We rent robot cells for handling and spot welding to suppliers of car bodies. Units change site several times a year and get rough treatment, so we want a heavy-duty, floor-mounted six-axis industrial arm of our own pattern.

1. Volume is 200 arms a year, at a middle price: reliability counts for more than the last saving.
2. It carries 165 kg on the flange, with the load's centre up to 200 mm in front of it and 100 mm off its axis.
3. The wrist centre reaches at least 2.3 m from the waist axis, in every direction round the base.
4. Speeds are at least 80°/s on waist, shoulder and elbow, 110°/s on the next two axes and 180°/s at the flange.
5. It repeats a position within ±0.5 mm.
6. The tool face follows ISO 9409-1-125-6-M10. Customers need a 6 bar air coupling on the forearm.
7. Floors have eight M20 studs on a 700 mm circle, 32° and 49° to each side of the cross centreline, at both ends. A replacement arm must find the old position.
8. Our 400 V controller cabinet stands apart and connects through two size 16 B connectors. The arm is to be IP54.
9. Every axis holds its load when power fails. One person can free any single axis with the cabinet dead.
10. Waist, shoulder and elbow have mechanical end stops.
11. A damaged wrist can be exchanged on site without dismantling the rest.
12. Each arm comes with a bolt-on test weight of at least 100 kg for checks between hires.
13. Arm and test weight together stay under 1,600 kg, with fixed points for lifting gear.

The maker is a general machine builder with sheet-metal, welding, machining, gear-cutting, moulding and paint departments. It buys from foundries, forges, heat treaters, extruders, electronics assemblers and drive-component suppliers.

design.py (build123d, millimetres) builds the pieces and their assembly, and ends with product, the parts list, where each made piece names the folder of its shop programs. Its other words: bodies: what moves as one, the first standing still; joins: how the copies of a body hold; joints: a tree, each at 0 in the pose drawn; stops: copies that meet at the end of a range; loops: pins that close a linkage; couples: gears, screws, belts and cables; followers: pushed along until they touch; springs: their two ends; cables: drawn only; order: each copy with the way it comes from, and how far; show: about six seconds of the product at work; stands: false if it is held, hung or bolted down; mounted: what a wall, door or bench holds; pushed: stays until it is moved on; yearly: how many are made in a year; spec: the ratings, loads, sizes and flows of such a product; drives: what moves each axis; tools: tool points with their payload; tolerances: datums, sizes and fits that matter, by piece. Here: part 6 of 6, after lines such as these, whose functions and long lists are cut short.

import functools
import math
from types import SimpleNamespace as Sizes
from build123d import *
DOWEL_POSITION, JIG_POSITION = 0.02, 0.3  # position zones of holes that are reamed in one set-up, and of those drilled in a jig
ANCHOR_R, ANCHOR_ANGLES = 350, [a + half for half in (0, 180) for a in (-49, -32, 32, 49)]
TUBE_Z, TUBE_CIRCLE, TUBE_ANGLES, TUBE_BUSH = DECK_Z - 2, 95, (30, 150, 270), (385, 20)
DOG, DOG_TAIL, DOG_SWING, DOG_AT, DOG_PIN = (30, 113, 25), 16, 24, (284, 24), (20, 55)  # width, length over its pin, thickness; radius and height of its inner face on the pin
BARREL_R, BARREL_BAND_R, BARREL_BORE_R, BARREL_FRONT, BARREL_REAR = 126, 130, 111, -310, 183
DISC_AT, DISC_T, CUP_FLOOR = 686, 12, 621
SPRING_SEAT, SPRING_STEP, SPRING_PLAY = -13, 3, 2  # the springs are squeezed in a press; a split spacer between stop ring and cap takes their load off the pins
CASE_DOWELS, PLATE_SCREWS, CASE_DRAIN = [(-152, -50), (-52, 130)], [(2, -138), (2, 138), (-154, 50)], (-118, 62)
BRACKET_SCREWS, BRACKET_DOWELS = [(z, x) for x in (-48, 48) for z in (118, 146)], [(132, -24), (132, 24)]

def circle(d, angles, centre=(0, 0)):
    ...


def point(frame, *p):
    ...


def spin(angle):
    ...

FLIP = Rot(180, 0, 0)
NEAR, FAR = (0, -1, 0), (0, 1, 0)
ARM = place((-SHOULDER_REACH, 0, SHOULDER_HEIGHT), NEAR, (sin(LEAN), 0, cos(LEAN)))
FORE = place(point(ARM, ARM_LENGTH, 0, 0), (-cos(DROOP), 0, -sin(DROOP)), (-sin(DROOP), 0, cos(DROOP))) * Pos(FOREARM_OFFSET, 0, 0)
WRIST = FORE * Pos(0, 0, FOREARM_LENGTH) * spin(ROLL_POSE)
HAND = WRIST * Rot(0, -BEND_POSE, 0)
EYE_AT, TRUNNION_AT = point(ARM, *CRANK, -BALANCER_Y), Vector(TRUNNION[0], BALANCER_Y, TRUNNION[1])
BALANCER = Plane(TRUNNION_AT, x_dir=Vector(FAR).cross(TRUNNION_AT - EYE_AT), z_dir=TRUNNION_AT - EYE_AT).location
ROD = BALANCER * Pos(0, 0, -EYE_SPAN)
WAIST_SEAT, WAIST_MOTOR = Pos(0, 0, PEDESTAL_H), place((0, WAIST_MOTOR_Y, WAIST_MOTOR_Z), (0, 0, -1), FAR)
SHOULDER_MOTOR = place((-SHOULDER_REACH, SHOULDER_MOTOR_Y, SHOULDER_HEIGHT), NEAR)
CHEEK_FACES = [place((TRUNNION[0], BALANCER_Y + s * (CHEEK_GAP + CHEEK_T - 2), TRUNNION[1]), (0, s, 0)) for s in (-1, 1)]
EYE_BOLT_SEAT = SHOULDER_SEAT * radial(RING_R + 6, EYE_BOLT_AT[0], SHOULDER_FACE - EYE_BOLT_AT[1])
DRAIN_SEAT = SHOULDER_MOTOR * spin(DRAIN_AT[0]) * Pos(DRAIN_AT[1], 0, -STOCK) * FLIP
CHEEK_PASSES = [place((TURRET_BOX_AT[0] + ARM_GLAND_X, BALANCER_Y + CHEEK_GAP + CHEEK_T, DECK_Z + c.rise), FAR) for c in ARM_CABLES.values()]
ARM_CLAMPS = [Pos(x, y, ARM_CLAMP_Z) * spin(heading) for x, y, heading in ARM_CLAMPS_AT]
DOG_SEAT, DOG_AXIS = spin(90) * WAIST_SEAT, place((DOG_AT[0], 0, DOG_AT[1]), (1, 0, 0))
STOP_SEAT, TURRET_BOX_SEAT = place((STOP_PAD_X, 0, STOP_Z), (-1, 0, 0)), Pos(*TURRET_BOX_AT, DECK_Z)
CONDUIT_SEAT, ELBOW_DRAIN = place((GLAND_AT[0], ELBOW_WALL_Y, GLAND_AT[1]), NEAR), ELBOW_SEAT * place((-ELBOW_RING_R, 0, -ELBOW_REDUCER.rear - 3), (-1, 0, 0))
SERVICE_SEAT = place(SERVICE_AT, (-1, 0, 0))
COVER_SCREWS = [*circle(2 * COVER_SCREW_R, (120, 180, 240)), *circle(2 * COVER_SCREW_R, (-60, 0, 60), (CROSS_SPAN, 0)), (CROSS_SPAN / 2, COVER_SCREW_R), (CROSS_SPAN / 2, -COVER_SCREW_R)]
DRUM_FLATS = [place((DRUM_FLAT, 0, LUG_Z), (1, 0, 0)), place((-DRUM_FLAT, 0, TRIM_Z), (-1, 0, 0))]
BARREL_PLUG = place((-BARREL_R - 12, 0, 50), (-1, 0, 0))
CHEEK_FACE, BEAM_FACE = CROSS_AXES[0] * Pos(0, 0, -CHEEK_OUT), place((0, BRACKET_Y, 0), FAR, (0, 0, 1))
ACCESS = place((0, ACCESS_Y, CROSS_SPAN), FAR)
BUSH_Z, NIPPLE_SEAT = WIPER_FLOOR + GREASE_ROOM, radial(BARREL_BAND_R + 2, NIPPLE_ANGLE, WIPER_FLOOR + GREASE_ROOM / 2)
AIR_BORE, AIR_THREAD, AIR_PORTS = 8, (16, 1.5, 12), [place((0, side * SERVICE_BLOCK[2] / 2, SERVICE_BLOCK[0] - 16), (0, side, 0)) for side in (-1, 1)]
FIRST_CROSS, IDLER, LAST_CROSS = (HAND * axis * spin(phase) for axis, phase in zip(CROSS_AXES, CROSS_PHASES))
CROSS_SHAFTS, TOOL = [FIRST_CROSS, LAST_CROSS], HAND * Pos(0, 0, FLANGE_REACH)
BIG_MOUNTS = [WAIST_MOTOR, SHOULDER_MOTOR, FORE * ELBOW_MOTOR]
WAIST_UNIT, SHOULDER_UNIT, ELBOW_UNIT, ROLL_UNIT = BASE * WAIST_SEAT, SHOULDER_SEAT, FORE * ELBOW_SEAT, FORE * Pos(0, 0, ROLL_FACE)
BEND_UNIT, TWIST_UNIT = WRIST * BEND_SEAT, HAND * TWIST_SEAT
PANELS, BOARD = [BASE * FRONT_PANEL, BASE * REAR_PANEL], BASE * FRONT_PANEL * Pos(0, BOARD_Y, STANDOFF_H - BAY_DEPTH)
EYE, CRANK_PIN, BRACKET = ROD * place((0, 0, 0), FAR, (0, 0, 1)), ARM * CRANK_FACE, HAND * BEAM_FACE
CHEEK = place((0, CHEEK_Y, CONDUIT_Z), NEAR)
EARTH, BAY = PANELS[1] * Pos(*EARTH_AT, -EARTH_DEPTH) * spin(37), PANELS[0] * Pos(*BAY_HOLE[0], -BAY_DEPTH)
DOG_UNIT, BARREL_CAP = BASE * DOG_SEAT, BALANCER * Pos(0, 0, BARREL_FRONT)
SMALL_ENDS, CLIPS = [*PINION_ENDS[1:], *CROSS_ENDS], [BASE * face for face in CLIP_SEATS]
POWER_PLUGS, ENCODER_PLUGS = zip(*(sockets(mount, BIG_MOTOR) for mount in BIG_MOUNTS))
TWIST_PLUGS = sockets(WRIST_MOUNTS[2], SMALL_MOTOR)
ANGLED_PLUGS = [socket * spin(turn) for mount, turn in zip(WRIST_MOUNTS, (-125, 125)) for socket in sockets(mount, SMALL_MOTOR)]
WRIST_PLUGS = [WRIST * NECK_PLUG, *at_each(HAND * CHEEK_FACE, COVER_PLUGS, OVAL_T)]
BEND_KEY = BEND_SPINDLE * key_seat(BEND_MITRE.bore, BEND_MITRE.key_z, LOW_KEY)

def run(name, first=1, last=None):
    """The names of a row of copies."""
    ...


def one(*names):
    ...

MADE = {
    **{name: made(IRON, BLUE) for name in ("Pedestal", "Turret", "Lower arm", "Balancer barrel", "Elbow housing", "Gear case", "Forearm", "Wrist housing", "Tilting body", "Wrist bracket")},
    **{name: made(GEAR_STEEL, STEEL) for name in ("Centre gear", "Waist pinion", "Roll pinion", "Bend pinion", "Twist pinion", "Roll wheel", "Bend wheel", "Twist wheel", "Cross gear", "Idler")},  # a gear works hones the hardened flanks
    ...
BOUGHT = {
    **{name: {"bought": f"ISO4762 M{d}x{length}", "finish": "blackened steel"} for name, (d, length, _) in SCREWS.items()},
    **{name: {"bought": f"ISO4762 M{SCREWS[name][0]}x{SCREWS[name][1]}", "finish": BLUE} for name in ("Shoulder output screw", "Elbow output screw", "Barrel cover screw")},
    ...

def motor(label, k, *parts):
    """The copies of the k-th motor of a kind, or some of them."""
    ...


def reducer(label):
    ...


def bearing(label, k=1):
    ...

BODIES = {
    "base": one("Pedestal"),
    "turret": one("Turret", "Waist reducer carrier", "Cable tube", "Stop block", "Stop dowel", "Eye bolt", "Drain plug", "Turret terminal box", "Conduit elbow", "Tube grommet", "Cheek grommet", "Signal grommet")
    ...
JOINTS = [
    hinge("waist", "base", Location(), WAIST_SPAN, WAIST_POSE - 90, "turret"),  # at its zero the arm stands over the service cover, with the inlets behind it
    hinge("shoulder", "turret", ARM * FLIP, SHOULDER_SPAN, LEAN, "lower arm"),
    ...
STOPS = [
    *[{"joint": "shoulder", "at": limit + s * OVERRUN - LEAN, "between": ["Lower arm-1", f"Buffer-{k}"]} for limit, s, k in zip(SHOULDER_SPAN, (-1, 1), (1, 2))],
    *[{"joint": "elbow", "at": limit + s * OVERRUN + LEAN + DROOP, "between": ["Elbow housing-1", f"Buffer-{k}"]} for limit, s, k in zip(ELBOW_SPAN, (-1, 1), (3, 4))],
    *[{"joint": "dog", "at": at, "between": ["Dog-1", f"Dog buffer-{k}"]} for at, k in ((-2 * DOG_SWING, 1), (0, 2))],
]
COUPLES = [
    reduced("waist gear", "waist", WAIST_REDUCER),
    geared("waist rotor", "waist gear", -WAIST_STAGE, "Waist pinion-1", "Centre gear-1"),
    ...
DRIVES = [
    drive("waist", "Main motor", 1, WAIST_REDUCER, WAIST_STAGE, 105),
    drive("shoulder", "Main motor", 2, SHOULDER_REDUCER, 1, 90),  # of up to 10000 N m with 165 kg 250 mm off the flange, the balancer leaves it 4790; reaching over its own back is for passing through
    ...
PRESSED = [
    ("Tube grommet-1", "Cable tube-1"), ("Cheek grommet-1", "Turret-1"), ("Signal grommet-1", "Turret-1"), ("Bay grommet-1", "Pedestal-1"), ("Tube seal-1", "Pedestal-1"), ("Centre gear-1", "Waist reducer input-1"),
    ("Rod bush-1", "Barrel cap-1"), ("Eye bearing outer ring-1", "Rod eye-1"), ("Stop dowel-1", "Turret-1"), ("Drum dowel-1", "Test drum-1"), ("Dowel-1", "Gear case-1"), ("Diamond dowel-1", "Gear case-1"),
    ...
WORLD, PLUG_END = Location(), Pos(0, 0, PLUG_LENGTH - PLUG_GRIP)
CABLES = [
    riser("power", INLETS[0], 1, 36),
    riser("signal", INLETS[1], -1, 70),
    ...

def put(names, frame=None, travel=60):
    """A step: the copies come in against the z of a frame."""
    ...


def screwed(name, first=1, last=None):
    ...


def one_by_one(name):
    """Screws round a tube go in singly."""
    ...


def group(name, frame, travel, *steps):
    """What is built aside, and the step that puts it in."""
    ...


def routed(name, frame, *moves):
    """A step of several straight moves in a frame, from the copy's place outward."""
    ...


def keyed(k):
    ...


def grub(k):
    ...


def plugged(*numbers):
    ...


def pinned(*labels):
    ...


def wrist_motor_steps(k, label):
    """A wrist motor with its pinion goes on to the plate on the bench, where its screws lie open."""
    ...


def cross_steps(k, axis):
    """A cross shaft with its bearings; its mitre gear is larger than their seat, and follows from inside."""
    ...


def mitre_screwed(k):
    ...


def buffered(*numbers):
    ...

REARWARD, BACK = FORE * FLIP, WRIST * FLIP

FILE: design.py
WRIST_STEPS = [
    put("Wrist housing-1"), put("Seal sleeve-1", FIRST_CROSS), *pinned("roll output", "bend case"), *cross_steps(1, FIRST_CROSS), put("Twist mitre gear-2", BEND_UNIT, 150), *mitre_screwed(1),
    *group("spindles", BACK, 330, put("Quill-1"),
           *group("bend spindle", BACK, 290, put("Bend spindle-1"), put("Spindle needle bearing-1", WRIST), put("Spindle needle bearing-2", BACK, 90), put(bearing("Spindle"), BACK), put("Circlip 45-1", BACK)),
           put("Quill spacer-1", BACK), put("Circlip 68-1", BACK), put(bearing("Quill"), WRIST), put("Large shim-1", WRIST), put("Low key-1", BEND_KEY, 20),
           *group("twist spindle", BACK, 310, put("Twist spindle-1"), put("Spindle washer-1", WRIST, 250)), put("Needle thrust bearing-1", WRIST), keyed(1),
           put("Bend mitre gear-1", WRIST, 70), grub(1), put("Twist mitre gear-1", WRIST), put("Circlip 18-3", WRIST)),
    *group("bend drive", BEND_UNIT, 90, put(reducer("Bend")), put("Bend mitre gear-2", BEND_UNIT * FLIP), grub(2)), screwed("Bend case screw"), *plugged(8),
    *group("hand", FIRST_CROSS, 280, put("Tilting body-1"), put(run("Bracket dowel", 1, 2), BRACKET), *pinned("twist case"), *cross_steps(2, LAST_CROSS),
           # the gear is let down through the nose; a piloted ram takes it by its bore through the access hole, and pushes it home
           routed("Twist mitre gear-3", HAND, (0, 27, 0), (0, 0, 110)), *mitre_screwed(2), put("Access plug-1", HAND * ACCESS, 120),
           *group("twist drive", TWIST_UNIT, 80, put(reducer("Twist")), put("Twist mitre gear-4", TWIST_UNIT * FLIP), put("Circlip 18-4", TWIST_UNIT * FLIP)), screwed("Twist case screw"), *plugged(9, 10)),
    *group("bracket", BRACKET, 60, put("Wrist bracket-1"), *pinned("bend output")), screwed("Bend output screw"), screwed("Bracket screw"),
    put("Hub seal-1", FIRST_CROSS),  # only now, with the hand centred on the hub by its bracket
    put(bearing("Hub"), FIRST_CROSS), put("Idler pin-1", IDLER), *[put(run(name, *ends), FIRST_CROSS) for name, ends in (("Cross gear", (1, 2)), ("Small end washer", (4, 5)), ("Small end screw", (4, 5)))],
    *group("idler", IDLER, 50, put("Idler-1"), put(bearing("Idler"), IDLER)), put("Circlip 15-1", IDLER),
    put("Oval cover-1", IDLER), put(run("Cover screw", 1, len(COVER_SCREWS)), IDLER),
    *[step for name in ("Sealing ring", "Wrist plug") for step in (put(run(name, 2, 3), IDLER), put(f"{name}-1", WRIST_PLUGS[0]))],
    *group("tool flange", TOOL, 60, put("Tool flange-1"), *pinned("twist output")), screwed("Flange screw"),
]
FOREARM_STEPS = [
    put("Gear case-1"), put(bearing("Roll"), REARWARD, 110), put("Circlip 80-1", REARWARD, 110), put("Roll seal-1", FORE), *plugged(4, 5), put(one("Dowel", "Diamond dowel"), REARWARD), *pinned("forearm root"),
    *group("roll shaft", FORE, 90, put("Roll shaft-1"), put("Large shaft seal-1", REARWARD), put("Large needle bearing-1", REARWARD)),
    put("Forearm-1", FORE, 420), *one_by_one("Forearm screw"), put("Roll seal-2", FORE, 80), *plugged(6, 7), *pinned("roll case"), put(reducer("Roll"), FORE, 70), *one_by_one("Roll case screw"),
    *group("drive shafts", FORE, 600, put("Bend shaft-1"), put("Small shaft seal-1", REARWARD), put("Small shaft seal-2", FORE),  # the splines pass the lips under a fitting foil
           put("Small needle bearing-1", REARWARD), put("Small needle bearing-2", FORE), put(bearing("Bend shaft"), FORE), put("Circlip 35-3", FORE),
           put("Twist shaft-1", FORE, 620), put("Thrust washer-2", FORE), put("Circlip 18-2", FORE)), put("Circlip 62-1", FORE, 80),
    put("Roll wheel-1", REARWARD, 100), put("Circlip 55-1", REARWARD, 80), put("Bend wheel-1", REARWARD, 80), put("Circlip 35-1", REARWARD), put("Thrust washer-1", REARWARD),
    put("Twist wheel-1", REARWARD), put("Circlip 18-1", REARWARD), put("Motor plate-1", REARWARD), put(run("Plate screw", 1, len(PLATE_SCREWS)), REARWARD),
    *[step for k, label in ((3, "Twist"), (1, "Roll"), (2, "Bend")) for step in wrist_motor_steps(k, label)],
    put("Service block-1", FORE * SERVICE_SEAT), screwed("Service block screw"), put("Air coupling-1", FORE * SERVICE_SEAT * AIR_PORTS[0], 30),
]
BALANCER_STEPS = [
    put("Balancer barrel-1"), *[put(bearing("Trunnion", k), face) for k, face in enumerate(CHEEK_FACES, 1)],
    *group("barrel cap", BALANCER * FLIP, 70, put("Barrel cap-1"), put("Rod bush-1", BALANCER, 80), put("Rod wiper-1", BALANCER * FLIP), put("Grease nipple-1", BARREL_CAP * NIPPLE_SEAT)),
    screwed("Barrel cap screw"), put("Spring guide-1", BALANCER, 550),
    *[put(f"{name} spring-1", BALANCER, 550) for name in ("Outer", "Middle", "Inner")],
    *group("rod", BALANCER * FLIP, 500, put("Rod eye-1"), put(bearing("Eye"), EYE), put("Circlip 72-1", EYE), put("Stop ring-1", BALANCER), put("Balancer rod-1", BALANCER, 90), put("Rod pin-1", EYE)),
    *[put(name, BALANCER, 140) for name in one("Spring disc", "Preload nut", "Lock nut")],
    put("Barrel cover-1", BALANCER), screwed("Barrel cover screw"), put("Grease plug-3", BALANCER * BARREL_PLUG),
]
ORDER = [
    put(run("Anchor stud", 1, len(ANCHOR_ANGLES))), *group("pedestal", WORLD, 100, put("Pedestal-1"), put(one("Power clip", "Signal clip"), CLIPS[0], 140), put(run("Clip screw"), CLIPS[0], 140)),
    *[put(run(name, 1, len(ANCHOR_ANGLES)), WORLD, 230) for name in ("Anchor washer", "Anchor nut")],
    put("Bay grommet-1", BAY), put("Earth lug-1", EARTH), put("Lock washer-1", EARTH), screwed("Earth screw"), put(run("Standoff", 1, 4), BOARD), put("Brake board-1", BOARD), screwed("Board screw"),
    put("Panel gasket-1", PANELS[0]), put(run("Panel spacer", 1, 6), PANELS[0]), put("Service cover-1", PANELS[0]), put(run("Panel screw", 1, 6), PANELS[0]),
    put("Panel gasket-2", PANELS[1]), put(run("Panel spacer", 7, 12), PANELS[1]), put("Connector plate-1", PANELS[1]), put(run("Panel screw", 7, 12), PANELS[1]), put(run("Release button", 1, 6), PANELS[1]),
    put(one("Power inlet", "Signal inlet"), PANELS[1]), screwed("Inlet screw"),
    put("Tube seal-1", WORLD), *plugged(11), *pinned("waist case"), put(reducer("Waist"), WORLD, 80), screwed("Waist case screw"), put("Centre gear-1", WORLD),
    *group("waist stop", WORLD, 60, put("Dog housing-1"), put(run("Dog buffer", 1, 2), WORLD), put(run("Dog pin", 2, 3), DOG_UNIT * DOG_AXIS, 70),
           routed("Dog-1", DOG_UNIT * DOG_AXIS * spin(DOG_SWING), (0, 130, 0)), put("Dog pin-1", DOG_UNIT * DOG_AXIS, 70)), screwed("Dog screw"),
    *group("turret", WORLD, 100, put("Turret-1"), *pinned("waist output", "shoulder case"), put("Stop dowel-1", STOP_SEAT)), screwed("Waist output screw"), put("Cable tube-1", WORLD, 260), screwed("Tube screw"), put("Tube grommet-1", WORLD, 80),
    *plugged(1, 2), put(one("Cheek grommet", "Signal grommet"), CHEEK_PASSES[0]), *buffered(1, 2),
    *group("waist motor", WORLD, 130, put(motor("Main motor", 1)), *[put(name, WAIST_MOTOR, 100) for name in one("Waist pinion", "Large end washer", "Large end screw")]), screwed("Main motor screw", 1, 4),
    put(reducer("Shoulder"), SHOULDER_UNIT, 90), screwed("Shoulder case screw"), put(motor("Main motor", 2), SHOULDER_MOTOR * FLIP, 200), screwed("Main motor screw", 5, 8),
    put("Stop block-1", STOP_SEAT), screwed("Stop screw"), put("Eye bolt-1", EYE_BOLT_SEAT), put("Drain plug-1", DRAIN_SEAT, 110),
    put("Turret terminal box-1", WORLD), screwed("Turret box screw"),
    *group("lower arm", ARM, 200, put("Lower arm-1"), *pinned("shoulder output", "elbow output"), *buffered(3, 4)), screwed("Shoulder output screw"),
    *group("elbow", ELBOW_UNIT * FLIP, 120, put("Elbow housing-1"), *pinned("elbow case"), put(reducer("Elbow"), ELBOW_UNIT, 240), screwed("Elbow case screw"),
           put(motor("Main motor", 3), BIG_MOUNTS[2] * FLIP, 110), screwed("Main motor screw", 9, 12), put("Elbow terminal box-1", ELBOW_UNIT, 220), screwed("Elbow box screw"),
           put("Conduit fitting-1", FORE * CONDUIT_SEAT, 30), *plugged(3)),
    screwed("Elbow output screw"), put(run("Grease plug", 1, 2), ARM),
    *group("forearm", FORE, 260, *FOREARM_STEPS), *one_by_one("Gear case screw"), screwed("Top case screw"),
    *group("wrist", FORE, 90, *WRIST_STEPS), *one_by_one("Roll output screw"),
    *group("balancer", BALANCER, 700, *BALANCER_STEPS),
    *[step for k, face in enumerate(CHEEK_FACES, 1) for step in (put(f"Trunnion pin-{k}", face, 70), screwed("Pin screw", 4 * k - 3, 4 * k))],
    put("Crank pin-1", CRANK_PIN, 140), screwed("Pin screw", 9, 12), put("Circlip 35-2", CRANK_PIN * FLIP, 30), put("Breather-1", BALANCER, 30),
    put("Conduit elbow-1", CHEEK), put(run("Clamp spacer", 1, 2), CHEEK), put(run("Conduit clamp", 1, 2), CHEEK), screwed("Clamp screw"),
    put("Conduit clamp-3", ARM, 120), routed("Conduit clamp-4", ARM * ARM_CLAMPS[1], (0, 0, 1), (45, 0, 0), (0, 0, 100)), screwed("Arm clamp screw"),
    *[put(f"{name}-{k}", plug, 30) for name, plugs in (("Power plug", POWER_PLUGS), ("Straight plug", [*ENCODER_PLUGS, *TWIST_PLUGS]), ("Angled plug", ANGLED_PLUGS)) for k, plug in enumerate(plugs, 1)],
    *group("drum", TOOL, 60, put("Test drum-1"), put("Drum dowel-1", TOOL * FLIP)), screwed("Drum screw"), put("Lower drum-1", TOOL), screwed("Lower drum screw"),
    put("Drum lug-1", TOOL * DRUM_FLATS[0]), screwed("Trim screw", 1, 2), put("Trim weight-1", TOOL * DRUM_FLATS[1]), screwed("Trim screw", 3, 4),
]


def placed(face, spots, zone):
    """Holes down from z = 0 of a frame, whose axes are held within a zone of that diameter."""
    return {"features": [{"at": tuple(point(face, *spot, -5)), "position": zone} for spot in spots]}


product = {
    "name": "Six-axis industrial robot, 165 kg",
    "yearly": 200,
    "pieces": {**{name: {"folder": name.lower().replace(" ", "_"), **words} for name, words in MADE.items()}, **BOUGHT},
    "bodies": BODIES,
    "joins": [[*pair, "press"] for pair in PRESSED],
    "joints": JOINTS,
    "stops": STOPS,
    "followers": [{"joint": "dog", "between": ["Dog-1", "Stop block-1"], "pushed": True}],
    "couples": COUPLES,
    "loops": [{"between": ["balancer rod", "lower arm"], "at": tuple(EYE_AT), "axis": FAR}],
    "springs": [{"copy": f"{name} spring-1", "from": ["balancer", tuple(point(BALANCER, 0, 0, BARREL_FRONT + SPRING_SEAT + k * SPRING_STEP))], "to": ["balancer rod", tuple(point(ROD, 0, 0, DISC_AT - k * SPRING_STEP))]}
                for k, name in enumerate(("Outer", "Middle", "Inner"))],
    "drives": DRIVES,
    "tools": [{"on": "Tool flange-1", "at": tuple(TOOL.position), "payload_kg": 165}],  # in place of the test weight, not on top of it
    # The controller stands in a cabinet of its own (3 x 380 V, 10 kVA) and plugs into the two inlets on the pedestal.
    # Motor power: six servo drivers in the cabinet, 400 V; axes 1 to 3 take 13 A rated and 30 A at the peak (4 mm2, M23 plugs), axes 4 to 6 take 5 A and 15 A (1.5 mm2, M17 plugs).
    #   Power inlet > 26 mm riser > turret box > leads "1 power" and "2 power"; turret box > screened 22 mm cable "arm power" in the conduit > elbow box > leads "3 power" to "6 power".
    #   Each lead has its earth core, which earths the motor and the link that carries it; the pedestal has a wire and screw of its own.
    # Brakes: 24 V, 6 A, from the cabinet's brake outputs, or from the brake board; 1 A each on axes 1 to 3, 0.8 A on 4 to 6; a pair in each power lead.
    #   A 36 V suppressor across each pair on the board quenches the coil, so that the brake closes in its catalogue time.
    # Brake release: 24 V, 6 A, from the cabinet's auxiliary supply through a key switch, ahead of the stop circuit; with the cabinet dead, from a 24 V pack plugged into the same two pins of the power inlet.
    #   Power inlet > 8 mm board cable > the board's 8 A fuse > a 1.5 A fuse for each axis > 3 mm lead > its release button > a blocking diode > board cable > the brake's pair at the power inlet.
    # Encoders and winding thermistors: 5 V, 0.2 A each, from the drivers; signal inlet > 16 mm riser > turret box > leads "1 encoder" and "2 encoder";
    #   turret box > 12 mm cable "arm signal", of screened twisted pairs, beside the power cable in the conduit's 36 mm bore > elbow box > leads "3 encoder" to "6 encoder". The glands earth all screens.
    #   The board's 3.6 V lithium cell > diode > 3 mm lead > signal inlet keeps their turn counts.
    # Stop: the pendant's and the cabinet's buttons and the gate switch open two contactors in series before the drivers and cut the brakes' 24 V, so that the springs apply them.
    #   The robot works behind that gate's fence, which is the guard of its links and balancer.
    "cables": CABLES,
    "order": ORDER,
    # The bracket's dowels carry torque, so both are round: their holes are reamed in the set-up that cuts their joint face. The tube's threads are drilled in a jig.
    "tolerances": {"Tilting body": placed(BEAM_FACE, BRACKET_DOWELS, DOWEL_POSITION), "Wrist bracket": placed(FLIP, BRACKET_DOWELS, DOWEL_POSITION),
                   "Turret": placed(Pos(0, 0, TUBE_Z), circle(TUBE_CIRCLE, TUBE_ANGLES), JIG_POSITION)},
    "show": [
        {"move": {"shoulder": -70, "elbow": 22, "bend": 5}, "seconds": 1.2},
        {"move": {"shoulder": -30, "elbow": 45, "bend": 30, "twist": 90}, "seconds": 0.8},
        {"move": {"waist": 130, "roll": 90, "bend": -40, "twist": 200}, "seconds": 1.4},
        {"move": {"shoulder": -75, "elbow": 30, "roll": 0, "bend": 5, "twist": 20}, "seconds": 1.1},
        {"move": {"waist": 0, "shoulder": 0, "elbow": 0, "bend": 0, "twist": 0}, "seconds": 1.5},
    ],
    "spec": {"grams": 1390000, "volts": 400, "ip": 54, "mates": [["Tool flange-1", "PCD 125"]],
             "flows": [{"of": "air", "bar": 6, "bore": AIR_BORE, **{end: tuple(point(FORE * SERVICE_SEAT * port, 0, 0, -3)) for end, port in zip(("out", "in"), AIR_PORTS)}}]},
    "stands": False,
    "mounted": one("Pedestal") + run("Anchor stud", 1, len(ANCHOR_ANGLES)),
}
